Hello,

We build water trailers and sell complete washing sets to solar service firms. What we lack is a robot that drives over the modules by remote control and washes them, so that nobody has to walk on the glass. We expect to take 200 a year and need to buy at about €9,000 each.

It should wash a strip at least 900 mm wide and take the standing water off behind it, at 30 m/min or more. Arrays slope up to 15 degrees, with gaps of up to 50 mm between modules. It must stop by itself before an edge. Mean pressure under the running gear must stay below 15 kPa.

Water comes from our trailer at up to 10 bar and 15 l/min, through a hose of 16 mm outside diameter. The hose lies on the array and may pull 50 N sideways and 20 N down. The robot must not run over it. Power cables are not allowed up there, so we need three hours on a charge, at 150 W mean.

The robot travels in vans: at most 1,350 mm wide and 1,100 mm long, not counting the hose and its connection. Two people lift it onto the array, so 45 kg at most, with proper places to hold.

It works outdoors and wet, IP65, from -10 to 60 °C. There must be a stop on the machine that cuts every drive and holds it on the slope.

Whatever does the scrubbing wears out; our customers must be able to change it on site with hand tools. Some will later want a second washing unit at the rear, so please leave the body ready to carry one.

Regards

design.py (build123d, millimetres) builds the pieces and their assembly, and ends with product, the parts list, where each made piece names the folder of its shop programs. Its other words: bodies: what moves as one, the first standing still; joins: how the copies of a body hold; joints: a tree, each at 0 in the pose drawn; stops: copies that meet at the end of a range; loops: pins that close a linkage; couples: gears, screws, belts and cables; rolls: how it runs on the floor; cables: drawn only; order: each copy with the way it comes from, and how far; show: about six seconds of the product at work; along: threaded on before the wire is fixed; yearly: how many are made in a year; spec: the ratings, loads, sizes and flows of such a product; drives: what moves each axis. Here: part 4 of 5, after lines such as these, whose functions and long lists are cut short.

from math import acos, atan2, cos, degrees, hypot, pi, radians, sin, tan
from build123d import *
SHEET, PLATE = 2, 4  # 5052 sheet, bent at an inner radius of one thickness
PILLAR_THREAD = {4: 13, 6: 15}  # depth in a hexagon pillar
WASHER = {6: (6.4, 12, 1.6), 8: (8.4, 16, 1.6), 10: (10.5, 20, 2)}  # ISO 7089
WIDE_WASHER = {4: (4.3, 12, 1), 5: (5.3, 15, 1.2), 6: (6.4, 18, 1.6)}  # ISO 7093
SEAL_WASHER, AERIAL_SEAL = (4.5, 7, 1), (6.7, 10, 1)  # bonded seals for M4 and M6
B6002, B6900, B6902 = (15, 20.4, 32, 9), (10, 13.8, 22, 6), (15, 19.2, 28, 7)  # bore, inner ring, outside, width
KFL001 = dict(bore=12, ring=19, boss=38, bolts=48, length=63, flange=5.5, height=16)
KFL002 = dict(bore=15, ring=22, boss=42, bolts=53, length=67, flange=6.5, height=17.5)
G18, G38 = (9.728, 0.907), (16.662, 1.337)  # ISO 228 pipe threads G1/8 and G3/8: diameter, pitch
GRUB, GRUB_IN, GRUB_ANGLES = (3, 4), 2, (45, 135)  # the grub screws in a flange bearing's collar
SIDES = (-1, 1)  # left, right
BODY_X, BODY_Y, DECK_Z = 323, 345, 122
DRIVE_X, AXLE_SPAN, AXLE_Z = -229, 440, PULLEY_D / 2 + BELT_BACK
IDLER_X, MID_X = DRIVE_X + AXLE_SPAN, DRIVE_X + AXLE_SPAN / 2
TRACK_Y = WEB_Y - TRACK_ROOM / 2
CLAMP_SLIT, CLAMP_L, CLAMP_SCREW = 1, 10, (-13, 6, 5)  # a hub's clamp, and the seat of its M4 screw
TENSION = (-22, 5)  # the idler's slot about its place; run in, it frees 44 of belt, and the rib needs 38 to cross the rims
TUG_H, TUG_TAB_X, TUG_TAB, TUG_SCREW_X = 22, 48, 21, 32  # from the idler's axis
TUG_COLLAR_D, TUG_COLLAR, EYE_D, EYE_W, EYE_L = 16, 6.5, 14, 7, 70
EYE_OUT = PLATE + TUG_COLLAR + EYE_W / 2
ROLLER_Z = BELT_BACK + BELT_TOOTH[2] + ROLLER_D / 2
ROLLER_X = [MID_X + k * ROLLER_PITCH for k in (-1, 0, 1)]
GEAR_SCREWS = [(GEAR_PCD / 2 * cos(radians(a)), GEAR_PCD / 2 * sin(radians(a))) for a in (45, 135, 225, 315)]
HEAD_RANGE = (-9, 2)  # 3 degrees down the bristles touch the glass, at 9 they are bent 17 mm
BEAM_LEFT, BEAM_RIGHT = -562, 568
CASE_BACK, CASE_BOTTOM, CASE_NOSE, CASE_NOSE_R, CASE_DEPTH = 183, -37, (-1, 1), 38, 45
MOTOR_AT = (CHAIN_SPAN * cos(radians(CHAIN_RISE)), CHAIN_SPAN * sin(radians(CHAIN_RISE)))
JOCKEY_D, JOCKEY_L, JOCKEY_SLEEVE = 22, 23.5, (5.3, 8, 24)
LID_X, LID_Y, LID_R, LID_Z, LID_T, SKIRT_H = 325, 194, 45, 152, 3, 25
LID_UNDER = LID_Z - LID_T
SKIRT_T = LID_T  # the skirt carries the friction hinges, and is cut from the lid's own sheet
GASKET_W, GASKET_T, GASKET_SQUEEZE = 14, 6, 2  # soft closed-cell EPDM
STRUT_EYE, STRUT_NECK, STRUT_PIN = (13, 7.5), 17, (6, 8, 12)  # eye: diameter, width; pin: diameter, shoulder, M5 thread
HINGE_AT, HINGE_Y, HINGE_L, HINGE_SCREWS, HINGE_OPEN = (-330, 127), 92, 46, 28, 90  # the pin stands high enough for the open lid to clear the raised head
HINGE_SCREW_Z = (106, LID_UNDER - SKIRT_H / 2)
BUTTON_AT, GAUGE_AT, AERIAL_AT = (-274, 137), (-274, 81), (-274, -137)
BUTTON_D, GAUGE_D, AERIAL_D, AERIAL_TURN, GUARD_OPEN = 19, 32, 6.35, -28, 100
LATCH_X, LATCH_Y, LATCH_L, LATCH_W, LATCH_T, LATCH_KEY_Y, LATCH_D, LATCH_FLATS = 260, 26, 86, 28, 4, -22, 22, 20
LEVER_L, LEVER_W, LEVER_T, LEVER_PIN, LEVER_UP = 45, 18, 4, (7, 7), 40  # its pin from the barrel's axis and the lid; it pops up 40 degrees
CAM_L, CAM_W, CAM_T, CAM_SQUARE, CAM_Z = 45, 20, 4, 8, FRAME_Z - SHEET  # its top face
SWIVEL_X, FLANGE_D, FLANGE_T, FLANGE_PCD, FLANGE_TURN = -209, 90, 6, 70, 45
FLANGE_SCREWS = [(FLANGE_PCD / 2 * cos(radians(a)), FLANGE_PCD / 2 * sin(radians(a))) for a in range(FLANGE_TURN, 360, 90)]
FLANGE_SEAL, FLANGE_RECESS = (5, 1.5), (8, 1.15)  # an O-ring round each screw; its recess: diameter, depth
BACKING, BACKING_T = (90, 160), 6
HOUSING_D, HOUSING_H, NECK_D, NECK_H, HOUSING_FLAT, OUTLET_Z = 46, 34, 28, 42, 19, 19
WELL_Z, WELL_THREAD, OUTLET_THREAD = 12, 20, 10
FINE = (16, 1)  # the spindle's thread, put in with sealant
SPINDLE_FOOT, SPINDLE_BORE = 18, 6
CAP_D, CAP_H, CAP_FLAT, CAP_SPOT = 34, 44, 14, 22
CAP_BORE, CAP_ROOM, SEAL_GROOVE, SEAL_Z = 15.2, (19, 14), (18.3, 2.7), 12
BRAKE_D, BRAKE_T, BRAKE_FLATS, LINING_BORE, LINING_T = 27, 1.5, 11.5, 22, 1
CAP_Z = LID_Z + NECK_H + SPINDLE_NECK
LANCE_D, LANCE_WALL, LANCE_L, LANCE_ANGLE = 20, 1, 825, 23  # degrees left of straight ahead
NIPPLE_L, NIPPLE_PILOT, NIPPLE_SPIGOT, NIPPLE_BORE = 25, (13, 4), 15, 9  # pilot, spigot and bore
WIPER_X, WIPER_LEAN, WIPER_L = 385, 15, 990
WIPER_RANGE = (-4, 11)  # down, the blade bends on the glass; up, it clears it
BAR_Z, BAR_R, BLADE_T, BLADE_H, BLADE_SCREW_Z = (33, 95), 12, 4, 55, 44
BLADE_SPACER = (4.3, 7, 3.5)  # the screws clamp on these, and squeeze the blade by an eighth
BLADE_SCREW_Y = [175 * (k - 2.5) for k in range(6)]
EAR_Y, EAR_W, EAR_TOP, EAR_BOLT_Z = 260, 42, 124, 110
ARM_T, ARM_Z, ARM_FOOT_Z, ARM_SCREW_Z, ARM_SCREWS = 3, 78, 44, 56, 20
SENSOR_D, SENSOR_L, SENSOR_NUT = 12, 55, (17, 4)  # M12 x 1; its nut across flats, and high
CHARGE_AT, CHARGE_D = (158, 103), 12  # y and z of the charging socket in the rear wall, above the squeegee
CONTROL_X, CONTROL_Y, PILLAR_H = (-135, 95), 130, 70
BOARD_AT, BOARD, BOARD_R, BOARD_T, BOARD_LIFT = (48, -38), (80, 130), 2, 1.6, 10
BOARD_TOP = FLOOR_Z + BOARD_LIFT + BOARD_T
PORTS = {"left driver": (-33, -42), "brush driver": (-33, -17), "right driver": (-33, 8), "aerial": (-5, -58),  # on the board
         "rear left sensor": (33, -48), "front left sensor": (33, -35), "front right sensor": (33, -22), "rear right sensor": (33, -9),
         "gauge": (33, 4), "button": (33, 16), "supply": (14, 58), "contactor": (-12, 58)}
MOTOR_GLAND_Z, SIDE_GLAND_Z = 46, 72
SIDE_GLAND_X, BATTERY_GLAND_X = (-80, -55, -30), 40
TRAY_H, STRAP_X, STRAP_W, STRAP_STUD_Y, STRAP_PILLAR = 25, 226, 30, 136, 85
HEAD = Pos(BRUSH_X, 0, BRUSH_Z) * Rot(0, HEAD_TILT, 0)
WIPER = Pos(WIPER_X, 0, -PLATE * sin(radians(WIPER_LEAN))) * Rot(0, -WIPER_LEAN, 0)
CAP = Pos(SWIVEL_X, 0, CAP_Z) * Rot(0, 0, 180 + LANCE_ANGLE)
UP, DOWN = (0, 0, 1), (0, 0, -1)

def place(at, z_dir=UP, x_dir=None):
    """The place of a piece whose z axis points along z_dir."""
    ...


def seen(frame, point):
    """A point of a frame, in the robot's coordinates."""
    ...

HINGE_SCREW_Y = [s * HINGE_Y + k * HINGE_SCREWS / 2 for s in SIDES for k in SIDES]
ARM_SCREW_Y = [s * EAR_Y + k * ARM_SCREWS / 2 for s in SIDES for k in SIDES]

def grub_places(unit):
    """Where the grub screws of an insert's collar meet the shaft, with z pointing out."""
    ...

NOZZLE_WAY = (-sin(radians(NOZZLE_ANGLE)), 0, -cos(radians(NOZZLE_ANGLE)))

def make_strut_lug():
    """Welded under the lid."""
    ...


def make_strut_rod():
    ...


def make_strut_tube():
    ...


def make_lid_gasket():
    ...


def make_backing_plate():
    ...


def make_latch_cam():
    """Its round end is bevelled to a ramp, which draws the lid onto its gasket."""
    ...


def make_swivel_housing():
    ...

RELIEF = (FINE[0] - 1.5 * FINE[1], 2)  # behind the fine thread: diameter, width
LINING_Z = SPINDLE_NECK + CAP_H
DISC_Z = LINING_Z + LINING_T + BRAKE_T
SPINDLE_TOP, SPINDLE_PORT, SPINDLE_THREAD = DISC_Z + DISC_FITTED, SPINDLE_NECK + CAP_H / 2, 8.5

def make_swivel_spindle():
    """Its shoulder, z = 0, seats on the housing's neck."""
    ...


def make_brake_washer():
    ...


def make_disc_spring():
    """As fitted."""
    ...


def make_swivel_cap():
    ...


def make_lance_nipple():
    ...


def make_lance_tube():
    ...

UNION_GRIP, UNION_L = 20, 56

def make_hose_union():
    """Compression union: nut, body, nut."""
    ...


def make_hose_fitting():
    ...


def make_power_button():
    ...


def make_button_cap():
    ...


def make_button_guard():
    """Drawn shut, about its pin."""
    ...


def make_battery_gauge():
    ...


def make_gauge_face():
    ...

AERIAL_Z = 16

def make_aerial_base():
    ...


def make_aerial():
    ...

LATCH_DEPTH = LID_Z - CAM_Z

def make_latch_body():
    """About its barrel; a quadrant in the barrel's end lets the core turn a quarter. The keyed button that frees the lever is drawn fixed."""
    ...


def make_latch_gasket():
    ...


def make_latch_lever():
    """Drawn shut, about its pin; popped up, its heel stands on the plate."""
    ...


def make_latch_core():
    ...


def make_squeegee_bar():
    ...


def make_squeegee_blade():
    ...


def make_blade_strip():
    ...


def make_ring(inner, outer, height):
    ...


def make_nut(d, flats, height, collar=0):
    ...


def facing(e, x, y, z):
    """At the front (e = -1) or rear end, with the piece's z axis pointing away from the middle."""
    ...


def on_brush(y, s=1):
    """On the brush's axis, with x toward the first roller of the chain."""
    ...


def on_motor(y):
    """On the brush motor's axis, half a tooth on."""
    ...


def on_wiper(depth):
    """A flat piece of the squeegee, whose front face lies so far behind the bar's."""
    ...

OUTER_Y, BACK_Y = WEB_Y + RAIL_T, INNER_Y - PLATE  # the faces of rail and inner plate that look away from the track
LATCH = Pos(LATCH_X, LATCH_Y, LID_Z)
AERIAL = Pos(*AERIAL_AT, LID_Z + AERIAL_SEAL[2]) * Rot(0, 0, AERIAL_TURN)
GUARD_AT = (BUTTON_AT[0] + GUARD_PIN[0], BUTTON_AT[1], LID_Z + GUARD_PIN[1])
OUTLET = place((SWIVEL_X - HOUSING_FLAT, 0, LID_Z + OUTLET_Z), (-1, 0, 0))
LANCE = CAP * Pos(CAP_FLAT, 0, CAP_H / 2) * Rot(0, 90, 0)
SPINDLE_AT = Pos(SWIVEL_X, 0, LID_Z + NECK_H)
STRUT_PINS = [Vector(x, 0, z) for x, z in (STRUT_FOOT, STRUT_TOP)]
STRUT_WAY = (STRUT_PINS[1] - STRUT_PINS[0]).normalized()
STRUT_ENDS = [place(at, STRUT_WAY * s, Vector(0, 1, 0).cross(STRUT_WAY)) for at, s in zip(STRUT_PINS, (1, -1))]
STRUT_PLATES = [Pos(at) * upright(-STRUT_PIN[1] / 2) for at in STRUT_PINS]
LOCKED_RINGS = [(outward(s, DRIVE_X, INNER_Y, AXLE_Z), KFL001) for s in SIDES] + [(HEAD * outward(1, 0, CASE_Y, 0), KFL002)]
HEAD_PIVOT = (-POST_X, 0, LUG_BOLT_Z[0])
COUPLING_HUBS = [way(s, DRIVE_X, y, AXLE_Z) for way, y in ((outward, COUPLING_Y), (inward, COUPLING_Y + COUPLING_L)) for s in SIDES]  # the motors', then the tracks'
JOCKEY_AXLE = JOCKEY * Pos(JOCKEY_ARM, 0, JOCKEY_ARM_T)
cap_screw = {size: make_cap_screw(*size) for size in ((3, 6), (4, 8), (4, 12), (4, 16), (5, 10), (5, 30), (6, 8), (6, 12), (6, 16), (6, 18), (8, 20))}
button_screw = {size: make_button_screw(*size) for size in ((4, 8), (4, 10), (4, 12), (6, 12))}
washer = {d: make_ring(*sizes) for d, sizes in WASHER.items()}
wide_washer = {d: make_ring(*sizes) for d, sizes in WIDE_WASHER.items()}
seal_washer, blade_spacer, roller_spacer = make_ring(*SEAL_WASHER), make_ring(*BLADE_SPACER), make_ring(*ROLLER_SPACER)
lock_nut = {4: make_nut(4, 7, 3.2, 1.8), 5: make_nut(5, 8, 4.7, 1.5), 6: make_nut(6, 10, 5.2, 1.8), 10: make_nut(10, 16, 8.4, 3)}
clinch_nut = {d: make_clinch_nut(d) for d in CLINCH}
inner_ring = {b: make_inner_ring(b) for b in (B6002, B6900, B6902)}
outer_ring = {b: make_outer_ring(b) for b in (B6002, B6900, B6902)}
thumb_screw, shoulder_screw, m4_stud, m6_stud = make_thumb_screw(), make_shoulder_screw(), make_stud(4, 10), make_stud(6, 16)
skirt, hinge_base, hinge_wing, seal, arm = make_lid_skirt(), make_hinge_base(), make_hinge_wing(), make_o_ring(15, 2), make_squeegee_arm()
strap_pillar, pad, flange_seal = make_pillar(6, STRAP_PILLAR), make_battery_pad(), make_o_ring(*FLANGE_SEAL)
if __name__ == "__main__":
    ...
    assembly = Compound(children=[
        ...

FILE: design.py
        STRUT_PLATES[1] * make_strut_lug(),  # Strut lug-1
        STRUT_ENDS[0] * make_strut_rod(),  # Gas spring rod-1
        STRUT_ENDS[1] * make_strut_tube(),  # Gas spring tube-1
        *[at * Rot(180, 0, 0) * shoulder_screw for at in STRUT_PLATES],  # Strut screw
        *[at * Pos(0, 0, PLATE) * lock_nut[5] for at in STRUT_PLATES],  # Strut nut
        Pos(0, 0, LID_UNDER - GASKET_T) * make_lid_gasket(),  # Lid gasket-1
        *[place((SKIRT_T - LID_X, y, HINGE_SCREW_Z[1]), (1, 0, 0)) * clinch_nut[4] for y in HINGE_SCREW_Y],  # Lid hinge nut
        *[Pos(HINGE_AT[0], s * HINGE_Y, HINGE_AT[1]) * hinge_base for s in SIDES],  # Hinge base
        *[Pos(HINGE_AT[0], s * HINGE_Y, HINGE_AT[1]) * hinge_wing for s in SIDES],  # Hinge wing
        *[facing(-1, BODY_X + SHEET, y, HINGE_SCREW_Z[0]) * button_screw[4, 8] for y in HINGE_SCREW_Y],  # Wall hinge screw
        *[facing(-1, LID_X + SHEET, y, HINGE_SCREW_Z[1]) * button_screw[4, 8] for y in HINGE_SCREW_Y],  # Lid hinge screw with thread lock
        Pos(*BUTTON_AT, LID_Z) * make_power_button(),  # Power button-1
        Pos(*BUTTON_AT, LID_Z) * make_button_cap(),  # Button cap-1
        Pos(GUARD_AT) * Rot(0, -GUARD_OPEN, 0) * make_button_guard(),  # Button guard-1
        Pos(*BUTTON_AT, LID_UNDER - 3) * make_nut(BUTTON_D, 22, 3),  # Button nut-1
        Pos(*GAUGE_AT, LID_Z) * make_battery_gauge(),  # Battery gauge-1
        Pos(*GAUGE_AT, LID_Z) * make_gauge_face(),  # Gauge face-1
        Pos(*GAUGE_AT, LID_UNDER - 4) * Rot(0, 0, 30) * make_nut(GAUGE_D, 36, 4),  # Gauge nut-1
        AERIAL * make_aerial_base(),  # Aerial base-1
        AERIAL * place((3.5, 0, AERIAL_Z), (1, 0, 0)) * make_aerial(),  # Aerial-1
        Pos(*AERIAL_AT, LID_UNDER - 2.5) * make_nut(AERIAL_D, 10, 2.5),  # Aerial nut-1
        Pos(*AERIAL_AT, LID_Z) * make_ring(*AERIAL_SEAL),  # Aerial seal-1
        LATCH * make_latch_body(),  # Latch body-1
        LATCH * make_latch_core(),  # Latch core-1
        LATCH * Pos(0, *LEVER_PIN) * make_latch_lever(),  # Latch lever-1
        LATCH * make_latch_gasket(),  # Latch gasket-1
        LATCH * Pos(0, 0, -LID_T - 4) * make_nut(LATCH_D, 27, 4),  # Latch nut-1
        LATCH * Pos(0, 0, -LATCH_DEPTH - CAM_T) * make_latch_cam(),  # Latch cam-1
        LATCH * place((0, 0, -LATCH_DEPTH - CAM_T), DOWN) * wide_washer[4],  # Cam washer-1
        LATCH * place((0, 0, -LATCH_DEPTH - CAM_T - WIDE_WASHER[4][2]), DOWN) * button_screw[4, 8],  # Cam screw-1
        Pos(SWIVEL_X, 0, LID_UNDER - BACKING_T) * make_backing_plate(),  # Backing plate-1
        Pos(SWIVEL_X, 0, LID_Z) * make_swivel_housing(),  # Swivel housing-1
        *[Pos(SWIVEL_X + x, y, LID_Z + FLANGE_RECESS[1] / 2) * flange_seal for x, y in FLANGE_SCREWS],  # Flange seal
        *[Pos(SWIVEL_X + x, y, LID_Z + FLANGE_T) * seal_washer for x, y in FLANGE_SCREWS],  # Swivel seal washer
        *[Pos(SWIVEL_X + x, y, LID_Z + FLANGE_T + SEAL_WASHER[2]) * cap_screw[4, 16] for x, y in FLANGE_SCREWS],  # Swivel screw
        OUTLET * make_hose_fitting(),  # Hose fitting-1
        SPINDLE_AT * make_swivel_spindle(),  # Swivel spindle-1
        CAP * Pos(0, 0, CAP_H / 2) * make_swivel_cap(),  # Swivel cap-1
        *[CAP * Pos(0, 0, z) * outer_ring[B6902] for z in (0, CAP_H - B6902[3])],  # Swivel bearing
        *[CAP * Pos(0, 0, z) * inner_ring[B6902] for z in (0, CAP_H - B6902[3])],  # Swivel bearing ring
        *[CAP * Pos(0, 0, z) * seal for z in (SEAL_Z, CAP_H - SEAL_Z)],  # Swivel seal
        SPINDLE_AT * Pos(0, 0, LINING_Z) * make_ring(LINING_BORE, BRAKE_D, LINING_T),  # Brake lining-1
        SPINDLE_AT * Pos(0, 0, LINING_Z + LINING_T) * make_brake_washer(),  # Brake washer-1
        SPINDLE_AT * Pos(0, 0, DISC_Z) * make_disc_spring(),  # Disc spring-1
        SPINDLE_AT * Pos(0, 0, SPINDLE_TOP) * wide_washer[6],  # Spindle washer-1
        SPINDLE_AT * Pos(0, 0, SPINDLE_TOP + WIDE_WASHER[6][2]) * cap_screw[6, 8],  # Spindle screw-1
        LANCE * make_lance_nipple(),  # Lance nipple-1
        LANCE * Pos(0, 0, NIPPLE_L) * make_lance_tube(),  # Lance tube-1
        LANCE * Pos(0, 0, NIPPLE_L + LANCE_L - UNION_GRIP) * make_hose_union(),  # Hose union-1

        *[Pos(BODY_X, s * EAR_Y, 0) * arm for s in SIDES],  # Squeegee arm
        *[facing(1, BODY_X + ARM_T, y, ARM_SCREW_Z) * cap_screw[6, 12] for y in ARM_SCREW_Y],  # Arm screw with thread lock
        on_wiper(0) * make_squeegee_bar(),  # Squeegee bar-1
        on_wiper(PLATE) * make_squeegee_blade(),  # Squeegee blade-1
        *[on_wiper(PLATE) * Pos(y, BLADE_SCREW_Z) * blade_spacer for y in BLADE_SCREW_Y],  # Blade spacer
        on_wiper(PLATE + BLADE_SPACER[2]) * make_blade_strip(),  # Blade strip-1
        *[WIPER * place((0, y, BLADE_SCREW_Z), (-1, 0, 0)) * button_screw[4, 12] for y in BLADE_SCREW_Y],  # Blade screw
        *[on_wiper(PLATE + WASHER[6][2]) * Pos(s * EAR_Y, EAR_BOLT_Z) * cap_screw[6, 18] for s in SIDES],  # Squeegee screw
        *[on_wiper(PLATE) * Pos(s * EAR_Y, EAR_BOLT_Z) * washer[6] for s in SIDES],  # Squeegee washer
        *[WIPER * place((-ARM_T, s * EAR_Y, EAR_BOLT_Z), (-1, 0, 0)) * lock_nut[6] for s in SIDES],  # Squeegee nut
    ])


# ================================================================ the product
BLUE_GREY, BLACK, STAINLESS = "#414958 paint", "#0d0d0f paint", "stainless steel"
AL5052, AL6061, AL6063, SS303, SS304 = "aluminium 5052-H32", "aluminium 6061-T6", "aluminium 6063-T6", "stainless steel 303", "stainless steel 304"


def made(names, material, finish):
    return {name: {"folder": name.lower().replace(" ", "_"), "material": material, "finish": finish} for name in names.split(", ")}


def bought(names, what, finish=STAINLESS, material=SS304, **more):
    return {name: {"bought": what, "finish": finish, "material": material, **more} for name in names.split(", ")}


def thread(male, size, start, end):
    """A thread (diameter, pitch) between two points, or two heights on the z axis."""
    start, end = [p if isinstance(p, tuple) else (0, 0, p) for p in (start, end)]
    return {"male": male, "d": size[0], "pitch": size[1], "from": start, "to": end}


def copies(name, count, first=1):
    return [f"{name}-{k}" for k in range(first, first + count)]


def share(name, k, count=1):
    """The copies of side k (0 left, 1 right), of which each side has count."""
    return copies(name, count, k * count + 1)


GEAR_THREADS = [thread(False, (5, 0.8), (x, y, 0), (x, y, -10)) for x, y in GEAR_SCREWS]
KFL001_THREADS, KFL002_THREADS = [[thread(False, (GRUB[0], 0.5), *[seen(at, (0, 0, z)) for z in (0, (unit["ring"] - unit["bore"]) / 2)]) for at in grub_places(unit)]
                                  for unit in (KFL001, KFL002)]
TRACK_MOTOR_NAME = "brushless motor 24 V 120 W with planetary gearbox 25:1, 8.5 N m at 120 rpm, IP65, Hall encoder, spring brake 12 N m at the output"
BRUSH_MOTOR_NAME = ("brushless motor 24 V 150 W with planetary gearbox 7:1, 3 N m at 430 rpm, IP65, Hall encoder, "
                    "potted IP68 connector block with a keyed socket (3 x 20 A and 9 signals) and two M8 sensor ports")
CLAMP_THREAD = [thread(False, (4, 0.7), *[(CLAMP_SCREW[0], y, CLAMP_SCREW[2]) for y in (-CLAMP_SLIT / 2, -12)])]
BUTTON_NAME, GAUGE_NAME = "latching power and stop button 19 mm 24 V 5 A IP67, with status lamp and flip guard", "battery gauge 24 V 0.2 W IP67"
HINGE_NAME, LATCH_NAME = "torque hinge 46 mm 4 N m with 90 degree stop", "quarter-turn cam latch with keyed button and pop-up lever, 86 x 28, IP65"
AERIAL_NAME = "stub antenna 868 MHz on an angled SMA bulkhead plug, IP67"
STRUT_NAME = "gas spring 15/6, 120 N, 280 long, stroke 105, eye ends, stainless"
BRUSH_NAME = "roller brush 135 x 1090, soft PA612 bristles in a 60 x 50 PVC core with slotted ends and end rings"

pieces = {
    **made("Tub, Front wall, Rear wall, Hatch frame, Hatch collar, Left rail, Right rail, Left deck, Right deck, Hood, Hood lip, Head lug, Drive plate, "
           "Case cover, Case rim, Motor box, Motor box end, Strut anchor", AL5052, BLUE_GREY),
    **made("Corner post, End plate, Inlet stub", AL6061, BLUE_GREY),
    **made("Beam, Spray pipe", AL6063, BLUE_GREY),
    **made("Lid top, Lid skirt, Strut lug", AL5052, BLACK),
    **made("Inner plate, Carrier plate, Backing plate, Sensor bracket, Control box, Control box left, Control box right, Control cover, "
           "Battery tray, Battery strap, Sensor plate, Post shim", AL5052, "aluminium"),
    **made("Plate spacer, Drive pulley, Idler pulley, Swivel housing, Squeegee bar, Blade strip", AL6061, "aluminium"),
    **made("Ferrule, Drive shaft, Idler axle, Tensioner collar, Carrier axle, Roller axle, Idle stub, Drive stub, Swivel spindle", SS303, STAINLESS),
    **made("Handle, Tensioner bracket, End angle, Swivel cap, Lance nipple, Lance tube, Squeegee arm", SS304, STAINLESS),
    **made("Brake washer", SS304, "blackened steel"),
    **made("Roller", "acetal (POM)", "white plastic"),
    **made("Brush hub, Idler sleeve", "acetal (POM)", "black plastic"),
    **made("Sprocket", "steel C45", "zinc steel"),
    **made("Squeegee blade", "silicone", "#e3cdb4 rubber"),
    **made("Lid gasket, Lid liner, Control gasket, Battery pad", "foam", "black foam"),
    **made("Controller board", "FR4", "green plastic"),
    **made("Jockey arm", SS304, STAINLESS),
    **made("Jockey roller", "acetal (POM)", "black plastic"),
    **bought("Board screw", "ISO4762 M3x6"),
    **bought("Deck screw", "ISO4762 M4x8"),
    **bought("Control cover screw, Case screw", "ISO4762 M4x12"),
    **bought("Swivel screw, Coupling screw", "ISO4762 M4x16"),
    **bought("Track motor screw with thread lock, Brush motor screw with thread lock", "ISO4762 M5x10"),

    **bought("Jockey screw with thread lock", "ISO4762 M5x30"),
    **bought("Spindle screw", "ISO4762 M6x8"),
    **bought("Angle screw with thread lock, Arm screw with thread lock", "ISO4762 M6x12"),
    **bought("Handle screw, Plate screw, Tub screw, Roller screw, Brush bearing screw, Jockey arm screw", "ISO4762 M6x16"),
    **bought("Bearing screw, Squeegee screw", "ISO4762 M6x18"),
    **bought("Post screw", "ISO4017 M6x16"),
    **bought("Idler screw", "ISO4017 M6x20"),
    **bought("Motor box screw, Sensor plate screw", "TAPPING 4.2x9.5"),
    **bought("Tensioner screw with thread lock", "ISO7380 M4x10"),
    **bought("Shaft screw with thread lock", "ISO7380 M6x12", "blackened steel"),
    **bought("Wall hinge screw, Lid hinge screw with thread lock, Cam screw", "ISO7380 M4x8"),
    **bought("Blade screw", "ISO7380 M4x12"),
    **bought("Lug bolt", "ISO4762 M8x20"),
    **bought("End bolt", "ISO4017 M8x20"),
    **bought("Carrier dowel", "ISO2338 5x10"),
    **bought("Sprocket screw", "ISO4026 M5x6"),
    **bought("Ring screw", "ISO4026 M3x4"),
    **bought("Strut screw", "shoulder screw 6 x 8, M5 x 12", threads=[thread(True, (5, 0.8), 0, -STRUT_PIN[2])]),
    **bought("Strut nut", "ISO7040 M5"),
    **bought("Disc spring", "disc spring DIN 2093 C 22.5 x 11.2 x 0.6, free height 1.4", material="stainless spring steel 301"),
    **bought("Brake lining", "woven friction lining, ring 22 x 27 x 1", "#2a2522 plastic", "phenolic laminate"),
    **bought("Brush pin", "slotted spring pin ISO 8752 6 x 60"),
    **bought("Bearing washer, Squeegee washer", "ISO7089 M6"),
    **bought("End washer", "ISO7089 M8"),
    **bought("Lug washer", "wedge-lock washer pair DIN 25201 8.7 x 16.6 x 2"),
    **bought("Jockey arm washer", "wedge-lock washer pair DIN 25201 6.5 x 13.5 x 2"),
    **bought("Box seal washer, Swivel seal washer", "bonded washer 4.5 x 7 x 1, stainless with an EPDM lip"),
    **bought("Aerial seal", "bonded washer 6.7 x 10 x 1, stainless with an EPDM lip"),
    **bought("Blade spacer", "spacer sleeve 4.3 x 7 x 3.5"),
    **bought("Jockey sleeve", "spacer sleeve 5.3 x 8 x 24"),
    **bought("Roller spacer", "bearing spacer ring 10.1 x 13 x 1"),
    **bought("Carrier washer", "ISO7089 M10"),
    **bought("Deck washer, Cam washer", "wide washer ISO 7093 4.3 x 12 x 1"),
    **bought("Jockey washer", "wide washer ISO 7093 5.3 x 15 x 1.2"),
    **bought("Angle washer, Spindle washer", "wide washer ISO 7093 6.4 x 18 x 1.6"),
    **bought("Shaft washer", "wide washer ISO 7093 6.4 x 18 x 1.6", "blackened steel"),
    **bought("Box nut", "ISO10511 M4"),
    **bought("Bearing nut, Tensioner nut, Squeegee nut", "ISO7040 M6"),
    **bought("Carrier nut", "ISO7040 M10"),
    **bought("Small gland nut", "ISO4035 M12x1.5", "black plastic", "PA6"),
    **bought("Large gland nut", "ISO4035 M16x1.5", "black plastic", "PA6"),
    **bought("Battery thumb screw", "knurled thumb screw DIN 464 M6 x 16", threads=[thread(True, (6, 1), 0, -16)]),
    **bought("Deck nut, Wall hinge nut, Lid hinge nut, Bracket nut", "CLINCH M4"),
    **bought("Arm nut, Brush bearing nut, Jockey arm nut", "CLINCH M6"),
    **bought("Floor stud, Box stud", "STUD M4x10"),
    **bought("Battery stud", "STUD M6x16"),
    **bought("Board standoff", "blind self-clinching standoff M3 x 10", threads=[thread(False, (3, 0.5), BOARD_LIFT, BOARD_LIFT - 6)]),
    **bought("Small gland", "GLAND M12", "black plastic", "PA6"),
    **bought("Large gland", "GLAND M16", "black plastic", "PA6"),
    **bought("Idler bearing, Idler bearing ring, End bearing, End bearing ring", "BEARING 6002", material="stainless steel 420"),  # 2RS, clearance C3
    **bought("Roller bearing, Roller bearing ring", "BEARING 6900", material="stainless steel 420"),  # sealed, 2RS
    **bought("Swivel bearing, Swivel bearing ring", "BEARING 6902", material="stainless steel 420"),  # sealed, 2RS
    **bought("Swivel seal", "ORING 15x2", "black rubber", "rubber EPDM"),
    **bought("Flange seal", "ORING 5x1.5", "black rubber", "rubber EPDM"),
    **bought("Pulley key", "parallel key DIN 6885 A 5 x 5 x 28"),
    **bought("Coupling key", "parallel key DIN 6885 A 4 x 4 x 16"),
    **bought("Sprocket key", "parallel key DIN 6885 A 5 x 5 x 14"),
    **bought("Eye bolt", "eye bolt DIN 444 LB M6 x 70, threaded up to the eye", threads=[thread(True, (6, 1), (12, 0, 0), (EYE_L, 0, 0))]),
    **bought("Box pillar", "hexagon pillar M4 x 70, female",
             threads=[thread(False, (4, 0.7), 0, PILLAR_THREAD[4]), thread(False, (4, 0.7), PILLAR_H, PILLAR_H - PILLAR_THREAD[4])]),
    **bought("Battery pillar", "hexagon pillar M6 x 85, female", "aluminium", AL6061,
             threads=[thread(False, (6, 1), 0, PILLAR_THREAD[6]), thread(False, (6, 1), STRAP_PILLAR, STRAP_PILLAR - PILLAR_THREAD[6])]),
    **bought("Case pillar", "hexagon pillar M4 x 45, male and female",
             threads=[thread(True, (4, 0.7), 0, -6), thread(False, (4, 0.7), CASE_DEPTH, CASE_DEPTH - PILLAR_THREAD[4])]),
    **bought("Drive bearing", "flange ball bearing KFL001, self-aligning, sealed", "zinc", "zinc", grams=45),
    **bought("Drive bearing ring", "flange ball bearing KFL001, self-aligning, sealed", material="stainless steel 420", grams=20, threads=KFL001_THREADS),
    **bought("Brush bearing", "flange ball bearing KFL002, self-aligning, sealed", "zinc", "zinc", grams=65),
    **bought("Brush bearing ring", "flange ball bearing KFL002, self-aligning, sealed", material="stainless steel 420", grams=25, threads=KFL002_THREADS),
    **bought("Track motor", TRACK_MOTOR_NAME, "black paint", AL6061, grams=1900, threads=GEAR_THREADS),
    **bought("Track motor shaft", TRACK_MOTOR_NAME, grams=90),
    **bought("Brush motor", BRUSH_MOTOR_NAME, "black paint", AL6061, grams=1600, threads=GEAR_THREADS),
    **bought("Brush motor shaft", BRUSH_MOTOR_NAME, grams=105),
    **bought("Coupling motor hub", "Oldham coupling 38, clamp hub with keyed bore 14", "aluminium", "aluminium 7075-T6", threads=CLAMP_THREAD),
    **bought("Coupling track hub", "Oldham coupling 38, clamp hub with keyed bore 12", "aluminium", "aluminium 7075-T6", threads=CLAMP_THREAD),
    **bought("Coupling disc", "Oldham coupling 38, acetal disc, 28 N m, 2.5 mm offset", "black plastic", "acetal (POM)"),
    **bought("Track belt", "toothed belt T10 1200 x 60, steel cords, guide rib, rubber tread", "#6e2a26 rubber", "rubber NR", grams=520),
    **bought("Chain", "roller chain 06B-1, 44 links", "steel", "steel C45", grams=170),
    **bought("Brush", BRUSH_NAME, "#17171a plastic", "PA6", grams=1850),
    **bought("Brush ring", BRUSH_NAME, "aluminium", AL6061),
    **bought("Nozzle", "flat jet nozzle G1/8, 1 l/min at 3 bar", "brass", "brass CW617N", threads=[thread(True, G18, 0, -6)]),
    **bought("Elbow", "push-in elbow for 16 mm tube, glass-filled nylon, 15 bar at 60 C", "black plastic", "PA6"),
    **bought("Hose fitting", "push-in fitting G3/8 for 16 mm tube, 15 bar at 60 C", "nickel", "brass CW617N", threads=[thread(True, G38, 0, -8)]),
    **bought("Hose union", "compression union for 20 mm pipe and 16 mm hose", "brass", "brass CW617N"),
    **bought("Hinge base, Hinge wing", HINGE_NAME),
    **bought("Latch body", LATCH_NAME, "aluminium", "zinc", threads=[thread(True, (LATCH_D, 1.5), 0, -20)]),
    **bought("Latch core", LATCH_NAME, "chrome", "zinc", threads=[thread(False, (4, 0.7), 0.2 - LATCH_DEPTH - CAM_T, 13 - LATCH_DEPTH - CAM_T)]),
    **bought("Latch lever", LATCH_NAME, "aluminium", "zinc"),
    **bought("Latch gasket", LATCH_NAME, "black rubber", "rubber EPDM"),
    **bought("Gas spring rod", STRUT_NAME, grams=35),
    **bought("Gas spring tube", STRUT_NAME, grams=60),
    **bought("Latch cam", "quarter-turn cam 45 x 4 with lead-in, square 8"),
    **bought("Latch nut", "panel nut M22 x 1.5", threads=[thread(False, (LATCH_D, 1.5), 0, 4)]),
    **bought("Power button", BUTTON_NAME, grams=35, threads=[thread(True, (BUTTON_D, 1), 0, -22)]),
    **bought("Button cap", BUTTON_NAME, "#e0505a plastic", "PC"),
    **bought("Button guard", BUTTON_NAME, "clear", "PC"),
    **bought("Button nut", "panel nut M19 x 1", threads=[thread(False, (BUTTON_D, 1), 0, 3)]),
    **bought("Battery gauge", GAUGE_NAME, "chrome", "ABS", grams=25, threads=[thread(True, (GAUGE_D, 1.5), 0, -16)]),
    **bought("Gauge face", GAUGE_NAME, "#3a1218 plastic", "PC"),
    **bought("Gauge nut", "panel nut M32 x 1.5", "black plastic", "PA6", threads=[thread(False, (GAUGE_D, 1.5), 0, 4)]),
    **bought("Aerial base", AERIAL_NAME, "brass", "brass C360", threads=[thread(True, (AERIAL_D, 0.706), 0, -9)]),
    **bought("Aerial", AERIAL_NAME, "black plastic", "TPE"),
    **bought("Aerial nut", "SMA panel nut 1/4-36", "brass", "brass C360", threads=[thread(False, (AERIAL_D, 0.706), 0, 2.5)]),
    **bought("Edge sensor", "ultrasonic distance sensor M12 x 1, 24 V 0.4 W, IP67, 15 to 120 mm", "nickel", "brass C360", grams=20,
             threads=[thread(True, (SENSOR_D, 1), 0, SENSOR_L - 6)]),
    **bought("Sensor nut, Charging socket nut", "panel nut M12 x 1", "nickel", "brass C360", threads=[thread(False, (SENSOR_D, 1), 0, SENSOR_NUT[1])]),
    **bought("Sensor grommet", "rubber grommet 12 x 4, for 2 mm sheet", "black rubber", "rubber EPDM"),
    **bought("Lead grommet", "rubber grommet 12 x 8.5, for 2 mm sheet", "black rubber", "rubber EPDM"),
    **bought("Motor box grommet", "slit rubber grommet 16 x 8.5, for 2 mm sheet", "black rubber", "rubber EPDM"),
    **bought("Lug grommet", "slit rubber grommet 12 x 8.5, for 4 mm plate", "black rubber", "rubber EPDM"),
    **bought("Wall grommet", "oval rubber grommet 28 x 12, for 2 mm sheet", "black rubber", "rubber EPDM"),
    **bought("Drain valve", "one-way drain grommet 12, for 2 mm sheet", "black rubber", "rubber EPDM"),
    **bought("Breather vent", "membrane breather vent M12 x 1.5, IP68", "black plastic", "PA6", threads=[thread(True, (12, 1.5), 0, -8)]),
    **bought("Brush socket", BRUSH_MOTOR_NAME, "black plastic", "PA6", grams=40),
    **bought("Sensor plug", "moulded keyed M8 snap-in plug, three poles, IP67", "black plastic", "PA6"),
    **bought("Brush plug", "keyed push-pull plug, 3 x 20 A and 9 signals, IP68", "black plastic", "PA6"),
    **bought("Charging socket", "keyed two-pole panel socket M12 x 1 with screw cap, 12 A, IP68", "black plastic", "PA6",
             threads=[thread(True, (CHARGE_D, 1), 0, -14)]),
    **bought("Battery", "lithium-ion battery 25.9 V 20 Ah with BMS protection, thermistor and 50 A fuse, handle and sealed connector, IP65",
             "#2457a6 plastic", "ABS", grams=3500),
    **bought("Battery plug", "keyed angled battery plug, two poles of 50 A and a charging pair, IP67", "black plastic", "PA6"),
    **bought("Motor driver", "brushless motor driver 18 to 36 V, 10 A, 20 A peak, Hall inputs", "black paint", AL6061, grams=190),
    **bought("Fuse holder", "MIDI fuse holder with fuse 30 A 32 V", "black plastic", "PA6", grams=30),
    **bought("Contactor", "DC contactor 50 A, coil 24 V 2 W", "grey plastic", "PA6", grams=90),
    **bought("Terminal block", "two-pole distribution terminal block 60 A", "#d9772b plastic", "PA6", grams=45),
}
for name, threads in {
    "Swivel housing": [thread(False, FINE, NECK_H, NECK_H - WELL_THREAD)],
    "Sensor plate": [thread(False, (SENSOR_D, 1), 0, PLATE)],
    "Swivel spindle": [thread(True, FINE, -RELIEF[1], -SPINDLE_FOOT)],
}.items():
    pieces[name]["threads"] = threads


def pairs(names, others, how):
    """Joins each copy to its partner, or all of them to one."""
    others = [others] if isinstance(others, str) else others
    return [[name, others[k * len(others) // len(names)], how] for k, name in enumerate(names)]


WALLS, RAILS = ["Front wall-1", "Rear wall-1"], ["Left rail-1", "Right rail-1"]
# The aluminium is TIG welded; the lance is laser welded, which keeps the cap's bearing seats round. The seams of tub, control box,
# spray pipe and lance are tight. Pressed bearing rings get retaining compound, pipe threads and the gearheads' faces get sealant,
# and screws that have no lock nut or wedge washer get thread lock
joins = [
    *pairs(WALLS + ["Hatch frame-1"], "Tub-1", "weld"),
    *pairs(WALLS + copies("Hatch collar", 2), "Hatch frame-1", "weld"),
    ["Hatch collar-1", "Hatch collar-2", "weld"],
    *pairs(["Tub-1", "Front wall-1"], "Strut anchor-1", "weld"),
    *pairs(copies("Corner post", 4), RAILS, "weld"),
    *pairs(["Control box left-1", "Control box right-1"], "Control box-1", "weld"),
    *pairs(copies("Lid skirt", 2) + ["Strut lug-1"], "Lid top-1", "weld"),
    ["Lid skirt-1", "Lid skirt-2", "weld"],
    *pairs(["Hood-1", "Drive plate-1"] + copies("Head lug", 2) + copies("Hood lip", 2), "Beam-1", "weld"),
    *pairs(copies("Hood lip", 2) + ["Spray pipe-1"], "Hood-1", "weld"),
    *pairs(copies("Hood lip", 2) + ["Inlet stub-1"], "Spray pipe-1", "weld"),
    ["Case rim-1", "Case cover-1", "weld"],
    ["Motor box end-1", "Motor box-1", "weld"],
    *pairs(["Swivel cap-1", "Lance tube-1"], "Lance nipple-1", "weld"),
    *pairs(copies("Deck nut", 8), WALLS * 2, "press"),
    *pairs(copies("Wall hinge nut", 4), "Front wall-1", "press"),
    *pairs(copies("Arm nut", 4), "Rear wall-1", "press"),
    *pairs(copies("Floor stud", 4) + copies("Battery stud", 2), "Tub-1", "press"),
    *pairs(copies("Box stud", 12) + copies("Board standoff", 4), "Control box-1", "press"),
    *pairs(copies("Lid hinge nut", 4), copies("Lid skirt", 2), "press"),
    *pairs(copies("Bracket nut", 4), ["Inner plate-1", RAILS[0], "Inner plate-2", RAILS[1]], "press"),
    *pairs(copies("Carrier dowel", 4), copies("Inner plate", 2), "press"),
    *pairs(copies("Coupling motor hub", 2), copies("Track motor shaft", 2), "clamp"),
    *pairs(copies("Coupling track hub", 2), copies("Drive shaft", 2), "clamp"),
    *pairs(copies("Brush bearing nut", 2) + ["Jockey arm nut-1"], "Drive plate-1", "press"),
    *pairs(copies("Idler bearing", 4), copies("Idler pulley", 2), "press"),
    *pairs(copies("Roller bearing", 12), copies("Roller", 6), "press"),
    *pairs(copies("Swivel bearing", 2), "Swivel cap-1", "press"),
    ["End bearing-1", "End plate-1", "glue"],  # retaining compound
    ["End bearing ring-1", "Idle stub-1", "press"],
    *pairs(copies("Brush pin", 2), ["Idle stub-1", "Drive stub-1"], "press"),
    *pairs(copies("Brush pin", 2), copies("Brush hub", 2), "press"),
    *pairs(["Lid gasket-1", "Lid liner-1"], "Lid top-1", "glue"),
    ["Brake lining-1", "Brake washer-1", "glue"],
    ["Control gasket-1", "Control cover-1", "glue"],
    *pairs(copies("Battery pad", 2), "Battery strap-1", "glue"),
    ["Hose union-1", "Lance tube-1", "crimp"],  # its nut draws a ferrule into the tube
    ["Elbow-1", "Inlet stub-1", "press"],  # pushed on by hand, and held by its toothed collet
    *pairs(copies("Sensor grommet", 2) + copies("Drain valve", 2) + ["Lead grommet-1"], "Tub-1", "snap"),
    *pairs(copies("Sensor grommet", 2, 3), "Rear wall-1", "snap"),
    *pairs(["Wall grommet-1", "Lug grommet-1", "Motor box grommet-1"], ["Front wall-1", "Head lug-2", "Beam-1"], "snap"),
    ["Brush socket-1", "Brush motor-1", "glue"],  # potted on by the motor's maker; its screws lie in the resin
    ["Brush plug-1", "Brush socket-1", "press"],  # plugged in by hand, and locked by its sleeve
    *pairs(copies("Sensor plug", 2), "Brush socket-1", "press"),  # plugged in by hand onto their seals, and held by a snap ring
    ["Battery plug-1", "Battery-1", "press"],  # plugged in by hand, and locked by its bayonet ring
]

bodies = {
    "frame": [],
    "head": ["Beam-1", "Hood-1", "Spray pipe-1", "Inlet stub-1", "Elbow-1", "Lug grommet-1", "End plate-1", "End angle-1", "End bearing-1",
             "Drive plate-1", "Brush bearing-1", "Brush motor-1", "Chain-1", "Case rim-1", "Case cover-1", "Motor box-1", "Motor box end-1",
             "Motor box grommet-1", "Brush socket-1", "Brush plug-1", *copies("Sensor plug", 2), *copies("Nozzle", 6),
             *[f"Jockey {name}-1" for name in ("arm", "arm nut", "arm washer", "arm screw", "sleeve", "washer", "screw with thread lock")],
             *[c for name in ("Hood lip", "Head lug", "Angle washer", "Angle screw with thread lock", "End washer", "End bolt", "Brush bearing nut",
                              "Brush bearing screw", "Sensor plate", "Edge sensor", "Sensor nut") for c in copies(name, 2)],
             *[c for name in ("Brush motor screw with thread lock", "Case pillar", "Case screw", "Motor box screw", "Sensor plate screw") for c in copies(name, 4)]],
    "brush": ["Brush-1", "Idle stub-1", "Drive stub-1", "End bearing ring-1", "Brush bearing ring-1", "Sprocket key-1",
              "Sprocket-1", "Sprocket screw-1", *copies("Brush hub", 2), *copies("Brush pin", 2), *copies("Brush ring", 2), *copies("Ring screw", 2, 5)],
    "brush motor": ["Brush motor shaft-1", "Sprocket-2", "Sprocket screw-2"],
    "jockey": ["Jockey roller-1"],
    "lid": ["Lid top-1", "Lid gasket-1", "Power button-1", "Button cap-1", "Button nut-1", "Battery gauge-1", "Gauge face-1", "Gauge nut-1",
            "Aerial base-1", "Aerial-1", "Aerial nut-1", "Latch body-1", "Latch nut-1", "Backing plate-1", "Swivel housing-1", "Hose fitting-1",
            "Swivel spindle-1", "Spindle washer-1", "Spindle screw-1", "Brake lining-1", "Brake washer-1", "Disc spring-1",
            "Lid liner-1", "Strut lug-1", "Strut screw-2", "Strut nut-2", "Aerial seal-1", "Latch gasket-1",
            *[c for name in ("Lid skirt", "Hinge wing", "Swivel bearing ring") for c in copies(name, 2)],
            *[c for name in ("Lid hinge nut", "Lid hinge screw with thread lock", "Swivel screw", "Swivel seal washer", "Flange seal") for c in copies(name, 4)]],
    "lance": ["Swivel cap-1", "Lance nipple-1", "Lance tube-1", "Hose union-1", *copies("Swivel bearing", 2), *copies("Swivel seal", 2)],
    "latch": ["Latch core-1", "Latch cam-1", "Cam washer-1", "Cam screw-1"],
    "lever": ["Latch lever-1"],
    "strut": ["Gas spring rod-1"],
    "strut stroke": ["Gas spring tube-1"],
    "guard": ["Button guard-1"],
    "squeegee": ["Squeegee bar-1", "Squeegee blade-1", "Blade strip-1", *copies("Blade screw", 6), *copies("Blade spacer", 6)],
}
FORWARD = (0, -1, 0)  # a wheel that turns about this axis rolls toward the front


def hinge(name, on, at, axis, **more):
    return {"name": name, "type": "hinge", "on": on, "moves": name, "at": at, "axis": axis, **more}


joints = [
    hinge("head", "frame", HEAD_PIVOT, (0, 1, 0), range=HEAD_RANGE, holds_by=["Lug washer-2", "Head lug-1"]),
    hinge("brush motor", "head", seen(HEAD, (MOTOR_AT[0], BEAM_RIGHT, MOTOR_AT[1])), (0, 1, 0)),
    hinge("brush", "head", seen(HEAD, (0, 0, 0)), (0, 1, 0)),
    hinge("jockey", "head", seen(JOCKEY_AXLE, (0, 0, JOCKEY_L / 2)), (0, 1, 0)),  # idles on the back of the slack run
    # the feed tube is pulled from its push-in fitting before the lid is opened wide; it is drawn in place
    hinge("lid", "frame", (HINGE_AT[0], 0, HINGE_AT[1]), (0, -1, 0), range=(0, HINGE_OPEN), holds_by=["Hinge wing-1", "Hinge base-1"],
          after={"lever": LEVER_UP, "latch": 90, "lance": 180 - LANCE_ANGLE, "guard": GUARD_OPEN}),
    hinge("strut", "frame", tuple(STRUT_PINS[0]), (0, -1, 0)),
    {"name": "strut stroke", "type": "slide", "on": "strut", "moves": "strut stroke", "at": tuple(STRUT_PINS[1]), "axis": tuple(STRUT_WAY)},
    hinge("lance", "lid", (SWIVEL_X, 0, CAP_Z + CAP_H / 2), UP, holds_by=["Brake lining-1", "Swivel bearing-2"]),  # the trailing supply hose swings it
    hinge("latch", "lid", (LATCH_X, LATCH_Y, LID_Z), UP, range=(0, 90), holds_by=["Latch core-1", "Latch body-1"], after={"lever": LEVER_UP}),
    hinge("lever", "latch", seen(LATCH, (0, *LEVER_PIN)), (-1, 0, 0), range=(0, LEVER_UP), holds_by=["Latch lever-1", "Latch core-1"]),
    hinge("guard", "lid", GUARD_AT, (0, 1, 0), range=(0, GUARD_OPEN), holds_by=["Button guard-1", "Power button-1"]),
    {"name": "squeegee", "type": "slide", "on": "frame", "moves": "squeegee", "at": seen(WIPER, (0, 0, EAR_BOLT_Z)),
     "axis": (-sin(radians(WIPER_LEAN)), 0, cos(radians(WIPER_LEAN))), "range": WIPER_RANGE, "holds_by": ["Squeegee washer-1", "Squeegee bar-1"]},
]
loops = [{"between": ["strut stroke", "lid"], "at": tuple(STRUT_PINS[1]), "axis": (0, 1, 0)}]
stops = [
    *[{"joint": "head", "at": end, "between": ["Head lug-1", "Lug bolt-2"]} for end in HEAD_RANGE],
    {"joint": "lid", "at": 0, "between": ["Lid gasket-1", "Hatch collar-1"]},
    {"joint": "lid", "at": HINGE_OPEN, "between": ["Hinge wing-1", "Hinge base-1"]},  # two degrees further the gas spring is fully out, and takes a push
    *[{"joint": "latch", "at": end, "between": ["Latch core-1", "Latch body-1"]} for end in (0, 90)],
    *[{"joint": "lever", "at": end, "between": ["Latch lever-1", "Latch body-1"]} for end in (0, LEVER_UP)],
    {"joint": "guard", "at": GUARD_OPEN, "between": ["Button guard-1", "Power button-1"]},
    *[{"joint": "squeegee", "at": end, "between": ["Squeegee bar-1", "Squeegee screw-1"]} for end in WIPER_RANGE],
]
couples = [{"follows": "brush", "drive": "brush motor", "ratio": 1, "between": ["Sprocket-1", "Sprocket-2"], "belt": "Chain-1"}]
drives = [{"joint": "brush motor", "by": ["Brush motor-1", "Brush motor shaft-1"], "rated": 3, "peak": 7, "speed": 2570, "brake": False}]
for k, (s, side) in enumerate(zip(SIDES, ("left", "right"))):
    drive, idler, tensioner = f"{side} drive", f"{side} idler", f"{side} tensioner"
    bodies[drive] = [f"{name}-{k + 1}" for name in ("Track motor shaft", "Coupling motor hub", "Coupling disc", "Coupling track hub", "Coupling key",
                                                    "Drive shaft", "Pulley key", "Drive pulley", "Shaft washer", "Shaft screw with thread lock")]
    bodies[drive] += share("Drive bearing ring", k, 2) + share("Ring screw", k, 2) + copies("Coupling screw", 4)[k::2]
    bodies[tensioner] = share("Idler axle", k) + [c for name in ("Idler bearing ring", "Idler sleeve", "Tensioner collar", "Eye bolt", "Idler screw")
                                                  for c in share(name, k, 2)]
    nuts = {f"{side} inner tension nut": BACK_Y - EYE_OUT, f"{side} outer tension nut": OUTER_Y + EYE_OUT}
    bodies[idler] = share("Idler pulley", k) + share("Idler bearing", k, 2)
    joints += [hinge(drive, "frame", (DRIVE_X, s * TRACK_Y, AXLE_Z), FORWARD),
               {"name": tensioner, "type": "slide", "on": "frame", "moves": tensioner, "at": (IDLER_X, s * TRACK_Y, AXLE_Z), "axis": (1, 0, 0),
                "range": TENSION, "holds_by": [f"Tensioner collar-{2 * k + 2}", f"Tensioner bracket-{2 * k + 2}"],
                "after": {nut: -360 * TENSION[0] for nut in nuts}},  # the nuts are run off to run the idler in; to draw it out they are screwed on
               hinge(idler, tensioner, (IDLER_X, s * TRACK_Y, AXLE_Z), FORWARD)]
    stops += [{"joint": tensioner, "at": end, "between": [f"Idler axle-{k + 1}", RAILS[k]]} for end in TENSION]
    for (nut, y), copy in zip(nuts.items(), share("Tensioner nut", k, 2)):
        bodies[nut] = [copy]
        joints.append({"name": nut, "type": "screw", "on": tensioner, "moves": nut, "at": (IDLER_X + TUG_TAB_X, s * y, AXLE_Z), "axis": (1, 0, 0),
                       "pitch": 1, "range": (0, 360 * (EYE_L - TUG_TAB_X)), "comes_out": True})
    couples.append({"follows": idler, "drive": drive, "between": [f"Idler pulley-{k + 1}", f"Drive pulley-{k + 1}"], "belt": f"Track belt-{k + 1}"})
    drives.append({"joint": drive, "by": [f"Track motor-{k + 1}", f"Track motor shaft-{k + 1}"], "rated": 8.5, "peak": 20, "speed": 720, "brake": True})
    for n, (x, copy) in enumerate(zip(ROLLER_X, share("Roller", k, 3)), 1):
        bodies[f"{side} roller {n}"] = [copy] + share("Roller bearing", 3 * k + n - 1, 2)
        joints.append(hinge(f"{side} roller {n}", "frame", (x, s * TRACK_Y, ROLLER_Z), FORWARD))
        couples.append({"follows": f"{side} roller {n}", "drive": drive, "between": [copy, f"Drive pulley-{k + 1}"], "belt": f"Track belt-{k + 1}"})


# ---------------------------------------------------------------- order of assembly
def put(names, way=None, travel=40):
    names = [names] if isinstance(names, str) else names
    return {"put": names, "from": way, "travel": travel} if way else {"put": names}


def put_along(names, *path):
    return {"put": [names] if isinstance(names, str) else names, "path": path}


def group(name, *steps):
    return {"group": name, "steps": list(steps)}


def opened(name):
    """A rubber ring, squeezed into its groove."""
    return {"put": [name], "in_place": "opened"}


def way_of(frame, direction):
    return tuple(Vector(seen(frame, direction)) - frame.position)


FRONT, REAR, LEFT, RIGHT = (-1, 0, 0), (1, 0, 0), (0, -1, 0), (0, 1, 0)


def ring_screws(k):
    """The two grub screws of a flange bearing's ring go in along their own axes."""
    ring, unit = LOCKED_RINGS[k]
    return [put(copy, way_of(ring * grub, UP), 60) for copy, grub in zip(share("Ring screw", k, 2), grub_places(unit))]


def clamp_screw(k):
    """Tightens the clamp of a coupling's hub."""
    return put(f"Coupling screw-{k + 1}", way_of(COUPLING_HUBS[k], RIGHT), 70)


def roller_group(n, away, toward):
    return group(f"roller {n}", put(f"Roller-{n}"), put(f"Roller axle-{n}", away, 70),
                 *[put([f"Roller bearing-{m}", f"Roller bearing ring-{m}"], side) for m, side in ((2 * n - 1, toward), (2 * n, away))],
                 put(f"Roller spacer-{2 * n - 1}", toward), put(f"Roller spacer-{2 * n}", away))


def track_steps(k):
    """One track unit: built on its inner plate, closed by the rail, and bolted to the tub."""
    away, toward = (LEFT, RIGHT) if k == 0 else (RIGHT, LEFT)
    one = lambda name: f"{name}-{k + 1}"
    inner, outer = (lambda name: f"{name}-{2 * k + 1}"), (lambda name: f"{name}-{2 * k + 2}")
    rollers = range(3 * k + 1, 3 * k + 4)

    def bearing(n, side, back):
        return [put(f"Bracket nut-{n + 1}", side), put([f"Drive bearing-{n + 1}", f"Drive bearing ring-{n + 1}"], side),
                *[put(share("Bearing washer", k, 2), back)] * (n % 2), put(share("Bearing screw", n, 2), back), put(share("Bearing nut", n, 2), side)]

    def tensioner(end, side):
        return [put(end("Carrier washer"), side), put(end("Carrier nut"), side), put(end("Tensioner bracket"), side), put(end("Tensioner screw with thread lock"), side),
                put(end("Tensioner collar"), side), put(end("Eye bolt"), FRONT), put(end("Idler screw"), side)]

    return [
        group(f"rail {k}", put(RAILS[k]), put(inner("Corner post"), FRONT), put(outer("Corner post"), REAR), *bearing(2 * k + 1, toward, away)),
        group(f"idler {k}", put(one("Idler pulley")),
              put([inner("Idler bearing"), inner("Idler bearing ring")], toward), put([outer("Idler bearing"), outer("Idler bearing ring")], away),
              put(one("Idler axle"), away, 90),
              put(inner("Idler sleeve"), toward), put(outer("Idler sleeve"), away)),
        *[roller_group(n, away, toward) for n in rollers],
        group(f"carrier {k}", put(inner("Carrier plate")), *[put(f"@roller {n}", away) for n in rollers], put(share("Roller screw", 2 * k, 3), toward),
              put(one("Carrier axle"), away), put(outer("Carrier plate"), away),
              put(share("Roller screw", 2 * k + 1, 3), away)),
        group(f"track {k}", put(one("Inner plate")), put(share("Carrier dowel", k, 2), away),
              put(share("Plate spacer", k, 4), toward), put(share("Plate screw", k, 4), away),
              *bearing(2 * k, away, toward), put(one("Drive shaft"), away, 60), *ring_screws(k),
              put(one("Pulley key"), REAR, 10), put(one("Coupling key"), REAR, 10),
              put(one("Coupling track hub"), toward), clamp_screw(k + 2), put(one("Coupling disc"), toward),
              put(one("Drive pulley"), away, 90), put(f"@carrier {k}", away), put(f"@idler {k}", away),
              *tensioner(inner, toward),
              {"put": [one("Track belt")], "in_place": "wound"},  # endless: slid over the pulleys with the idler run in
              put(f"@rail {k}", away), put(one("Shaft washer"), away), put(one("Shaft screw with thread lock"), away), *tensioner(outer, away),
              *[put_along(end("Tensioner nut"), (EYE_L - TUG_TAB_X + 0.5, 0, 0), (0, 40 * side[1], 0)) for end, side in ((inner, toward), (outer, away))]),
        put(one("Coupling motor hub"), away), put(f"@track {k}", away, 170), put_along(share("Tub screw", k, 4), (0, 35 * toward[1], 0), (0, 0, 120)),
        clamp_screw(k),  # the motor's hub is first pushed up to the disc
        put(share("Post shim", k, 2), away), put(share("Post screw", 2 * k, 2), FRONT),
        put(one("Sensor bracket"), REAR), put(share("Post screw", 2 * k + 1, 2), REAR),
        put(f"Sensor nut-{k + 5}", REAR), put(f"Edge sensor-{k + 3}", DOWN, 70), put(f"Sensor nut-{k + 3}", DOWN),
    ]


HEAD_UP, HEAD_DOWN, HEAD_REAR = way_of(HEAD, UP), way_of(HEAD, DOWN), way_of(HEAD, REAR)
LANCE_WAY, WIPER_REAR, WIPER_FRONT = way_of(LANCE, UP), way_of(WIPER, REAR), way_of(WIPER, FRONT)
order = [
    put("Tub-1"), put("Strut anchor-1", UP, 110), put("Front wall-1", FRONT), put("Rear wall-1", REAR),
    put("Hatch frame-1", UP), put("Hatch collar-1", UP), put("Hatch collar-2", UP),
    put(copies("Floor stud", 4) + copies("Battery stud", 2) + copies("Drain valve", 2), DOWN), put(copies("Deck nut", 8), DOWN, 110),
    put_along(copies("Wall hinge nut", 4), (40, 0, 0), (0, 0, 60)), put_along(copies("Arm nut", 4), (-40, 0, 0), (0, 0, -60)),
    put("Charging socket-1", REAR), put_along("Charging socket nut-1", (-40, 0, 0), (0, -20, 0), (0, 0, 80)),
    put("Sensor grommet-1", LEFT), put(["Sensor grommet-2", "Lead grommet-1"], RIGHT), put(copies("Sensor grommet", 2, 3), REAR), put("Wall grommet-1", FRONT),
    *[step for k, s in enumerate(SIDES) for step in (
        put_along([f"Track motor-{k + 1}", f"Track motor shaft-{k + 1}"], (0, -45 * s, 0), (0, 0, 140)), put(share("Track motor screw with thread lock", k, 4), (0, s, 0)))],
    *track_steps(0), *track_steps(1),
    group("control box", put("Control box-1"), put("Control box left-1", LEFT), put("Control box right-1", RIGHT),
          put(copies("Box stud", 12) + copies("Board standoff", 4), DOWN),
          put(copies("Large gland", 3), FRONT), put(copies("Large gland nut", 3), REAR, 12),
          put(copies("Small gland", 2) + ["Breather vent-1"], LEFT), put(copies("Small gland nut", 2) + ["Small gland nut-6"], RIGHT, 12),
          put(copies("Small gland", 3, 3) + ["Large gland-4"], RIGHT), put(copies("Small gland nut", 3, 3) + ["Large gland nut-4"], LEFT, 12),
          put(copies("Motor driver", 3) + ["Fuse holder-1", "Contactor-1", "Terminal block-1", "Controller board-1"], UP, 80),
          put(copies("Box nut", 12) + copies("Board screw", 4), UP, 80)),
    put("@control box", UP, 140), put(copies("Box seal washer", 4), UP, 130), put(copies("Box pillar", 4), UP, 130),
    group("control cover", put("Control cover-1"), put("Control gasket-1", DOWN)),
    put("@control cover", UP, 70), put(copies("Box seal washer", 4, 5), UP, 70), put(copies("Control cover screw", 4), UP, 70),
    put("Battery tray-1", UP, 130), put(copies("Battery pillar", 2), UP, 130), put("Battery-1", UP, 130),
    group("strap", put("Battery strap-1"), put(copies("Battery pad", 2), DOWN)),
    put("@strap", UP, 60), put(copies("Battery thumb screw", 2), UP, 60), put("Battery plug-1", UP, 60),
    put(["Left deck-1", "Right deck-1"], UP), put(copies("Deck washer", 8), UP), put(copies("Deck screw", 8), UP),
    put(copies("Ferrule", 4), UP), put(copies("Handle", 2), UP), put(copies("Handle screw", 4), DOWN, 110),
    group("swivel", put("Swivel housing-1"), put(copies("Flange seal", 4), DOWN), put("Hose fitting-1", FRONT), put("Swivel spindle-1", UP)),
    group("lid", put("Lid top-1"), put("Lid skirt-1", DOWN), put("Lid skirt-2", DOWN), put("Strut lug-1", DOWN),
          put(copies("Lid hinge nut", 4), REAR), put("Lid gasket-1", DOWN), put("Lid liner-1", DOWN),
          put(["Hinge wing-1", "Hinge base-1"], FRONT), put(["Hinge wing-2", "Hinge base-2"], FRONT), put(copies("Lid hinge screw with thread lock", 4), FRONT),
          put(["Power button-1", "Button cap-1", "Button guard-1"], UP, 50), put(["Battery gauge-1", "Gauge face-1"], UP),
          put("Aerial seal-1", UP), put(["Aerial base-1", "Aerial-1"], UP), put(["Latch body-1", "Latch gasket-1", "Latch core-1", "Latch lever-1"], UP, 50),
          put(["Button nut-1", "Gauge nut-1", "Aerial nut-1", "Latch nut-1"], DOWN, 50),
          put("Latch cam-1", DOWN), put("Cam washer-1", DOWN), put("Cam screw-1", DOWN),
          put("Backing plate-1", DOWN), put("@swivel", UP), put(copies("Swivel seal washer", 4), UP, 60), put(copies("Swivel screw", 4), UP, 60)),
    put(["Gas spring rod-1", "Gas spring tube-1"], UP, 90), put_along("Strut screw-1", (0, 25, 0), (0, 0, 90)), put_along("Strut nut-1", (0, -12, 0), (0, 0, 90)),
    put_along("@lid", (0, -5, 0), (-11, 0, 0), (0, 0, 60)), put(copies("Wall hinge screw", 4), FRONT),
    put("Strut screw-2", RIGHT, 25), put("Strut nut-2", LEFT, 12),  # with the lid open, and the gas spring at its full length
    # The brush itself is changed with the two end bolts alone: the drive end stays in the head.
    group("drive end", put("Brush hub-2"), put("Drive stub-1", RIGHT, 60), put("Brush pin-2", way_of(on_brush(0), RIGHT), 70)),
    group("end plate", put("End plate-1"), put(["End bearing-1", "End bearing ring-1"], RIGHT), put("Idle stub-1", RIGHT, 60),
          put("Brush hub-1", RIGHT, 60), put("Brush pin-1", way_of(on_brush(0), RIGHT), 70)),
    group("chain case", put("Case cover-1"), put("Case rim-1", LEFT)),
    group("motor box", put("Motor box-1"), put("Motor box end-1", LEFT)),
    group("jockey", put("Jockey arm-1"), put("Jockey sleeve-1", RIGHT), put("Jockey roller-1", RIGHT), put("Jockey washer-1", RIGHT),
          put("Jockey screw with thread lock-1", RIGHT)),
    *[group(f"sensor {n}", put(f"Sensor plate-{n}"), put(f"Edge sensor-{n}", HEAD_DOWN, 60), put(f"Sensor nut-{n}", HEAD_UP, 60)) for n in (1, 2)],
    group("head", put("Beam-1"), put(copies("Head lug", 2), HEAD_REAR), put("Drive plate-1", RIGHT), put("Hood-1", HEAD_UP),
          put("Spray pipe-1", HEAD_DOWN), put("Inlet stub-1", HEAD_UP), put(copies("Hood lip", 2), HEAD_UP, 90),
          put(copies("Brush bearing nut", 2) + ["Jockey arm nut-1"], LEFT), put("Lug grommet-1", RIGHT),
          put(copies("Nozzle", 6), way_of(HEAD, NOZZLE_WAY)), put("Elbow-1", HEAD_UP),
          put("@sensor 1", HEAD_DOWN, 70), put("@sensor 2", HEAD_DOWN, 70), put(copies("Sensor plate screw", 4), HEAD_DOWN), put("Motor box grommet-1", HEAD_REAR),
          put("End angle-1", LEFT, 120), put(copies("Angle washer", 2), HEAD_UP), put(copies("Angle screw with thread lock", 2), HEAD_UP),
          put(["Brush bearing-1", "Brush bearing ring-1"], RIGHT), put(copies("Brush bearing screw", 2), RIGHT),
          put_along("@drive end", (0, -65, 0), tuple(Vector(HEAD_DOWN) * 90)), *ring_screws(2),
          put_along(["Brush-1", *copies("Brush ring", 2)], (0, -45, 0), tuple(Vector(HEAD_DOWN) * 120)),
          put("@end plate", LEFT, 70), put(copies("End washer", 2), LEFT), put(copies("End bolt", 2), LEFT),
          put_along(["Brush motor-1", "Brush motor shaft-1", "Brush socket-1"], (0, -45, 0), (80, 0, 0)), put(copies("Brush motor screw with thread lock", 4), RIGHT),
          put(copies("Sensor plug", 2), HEAD_UP, 60),
          put("Sprocket key-1", way_of(on_brush(0), REAR), 10), put(copies("Sprocket", 2), RIGHT),
          put("Sprocket screw-1", way_of(on_brush(0), FRONT)), put("Sprocket screw-2", way_of(on_motor(0), FRONT)),
          {"put": ["Chain-1"], "in_place": "wound"},  # laid round the sprockets and closed by a connecting link
          put("@jockey", RIGHT, 50), put("Jockey arm washer-1", RIGHT), put("Jockey arm screw-1", RIGHT),  # swung up to the chain, and clamped
          put(copies("Case pillar", 4), RIGHT), put("@chain case", RIGHT, 60), put(copies("Case screw", 4), RIGHT),
          put("@motor box", HEAD_REAR, 100), put(copies("Motor box screw", 2), HEAD_UP), put(copies("Motor box screw", 2, 3), HEAD_DOWN)),
    put("@head", FRONT, 80), put(copies("Post shim", 2, 5), DOWN, 70), put_along("Brush plug-1", (0, -12, 0), tuple(Vector(HEAD_UP) * 90)),
    *[step for k, way in enumerate((LEFT, RIGHT)) for step in (put(share("Lug washer", k, 2), way, 25), put(share("Lug bolt", k, 2), way, 25))],
    put(copies("Squeegee arm", 2), REAR), put(copies("Arm screw with thread lock", 4), REAR),
    group("squeegee", put("Blade strip-1"), put("Squeegee blade-1", WIPER_FRONT), put(copies("Blade spacer", 6), WIPER_FRONT),
          put("Squeegee bar-1", WIPER_FRONT), put(copies("Blade screw", 6), WIPER_FRONT)),

    put("@squeegee", WIPER_REAR), put(copies("Squeegee washer", 2), WIPER_REAR), put(copies("Squeegee screw", 2), WIPER_REAR),
    put_along(copies("Squeegee nut", 2), tuple(Vector(WIPER_FRONT) * 12), (0, 0, 50)),
    group("lance", put("Swivel cap-1"), put("Lance nipple-1", LANCE_WAY), put("Lance tube-1", LANCE_WAY), put("Hose union-1", LANCE_WAY),
          opened("Swivel seal-1"), opened("Swivel seal-2"),
          put(["Swivel bearing-1", "Swivel bearing ring-1"], DOWN), put(["Swivel bearing-2", "Swivel bearing ring-2"], UP)),
    group("brake", put("Brake washer-1"), put("Brake lining-1", DOWN)),
    put("@lance", UP, 60), put("@brake", UP), put("Disc spring-1", UP), put("Spindle washer-1", UP), put("Spindle screw-1", UP),
]


# ---------------------------------------------------------------- cables
def run(d, corners, body="frame"):
    """The points of a lead that runs straight from corner to corner, with bends of a little over three diameters."""
    corners = [Vector(c) for c in corners]
    ways = [(b - a).normalized() for a, b in zip(corners, corners[1:])]
    points = [(corners[0], ways[0])]
    for corner, before, after in zip(corners[1:], ways, ways[1:]):
        reach = 3.2 * d * tan(radians(before.get_angle(after)) / 2)
        points += [(corner - before * reach, before), (corner + after * reach, after)]
    return [[body, tuple(p), tuple(way)] for p, way in points + [(corners[-1], ways[-1])]]


def cable(d, through, finish="black rubber"):
    return {"d": d, "finish": finish, "through": through}


def port(name):
    return BOARD_AT[0] + PORTS[name][0], BOARD_AT[1] + PORTS[name][1], BOARD_TOP


def bridge(d, start, end, z, finish):
    """A lead that rises from one terminal, crosses at the height z and drops onto another."""
    return cable(d, run(d, [start, (*start[:2], z), (*end[:2], z), end]), finish)


def to_board(s, gland, name):
    """From the gap beside the control box, through a gland, down onto a plug of the board."""
    x, (px, py, pz) = SIDE_GLAND_X[gland], port(name)
    return [(x, s * GAP_Y, SIDE_GLAND_Z), (x, py, SIDE_GLAND_Z), (px, py, SIDE_GLAND_Z), (px, py, pz)]
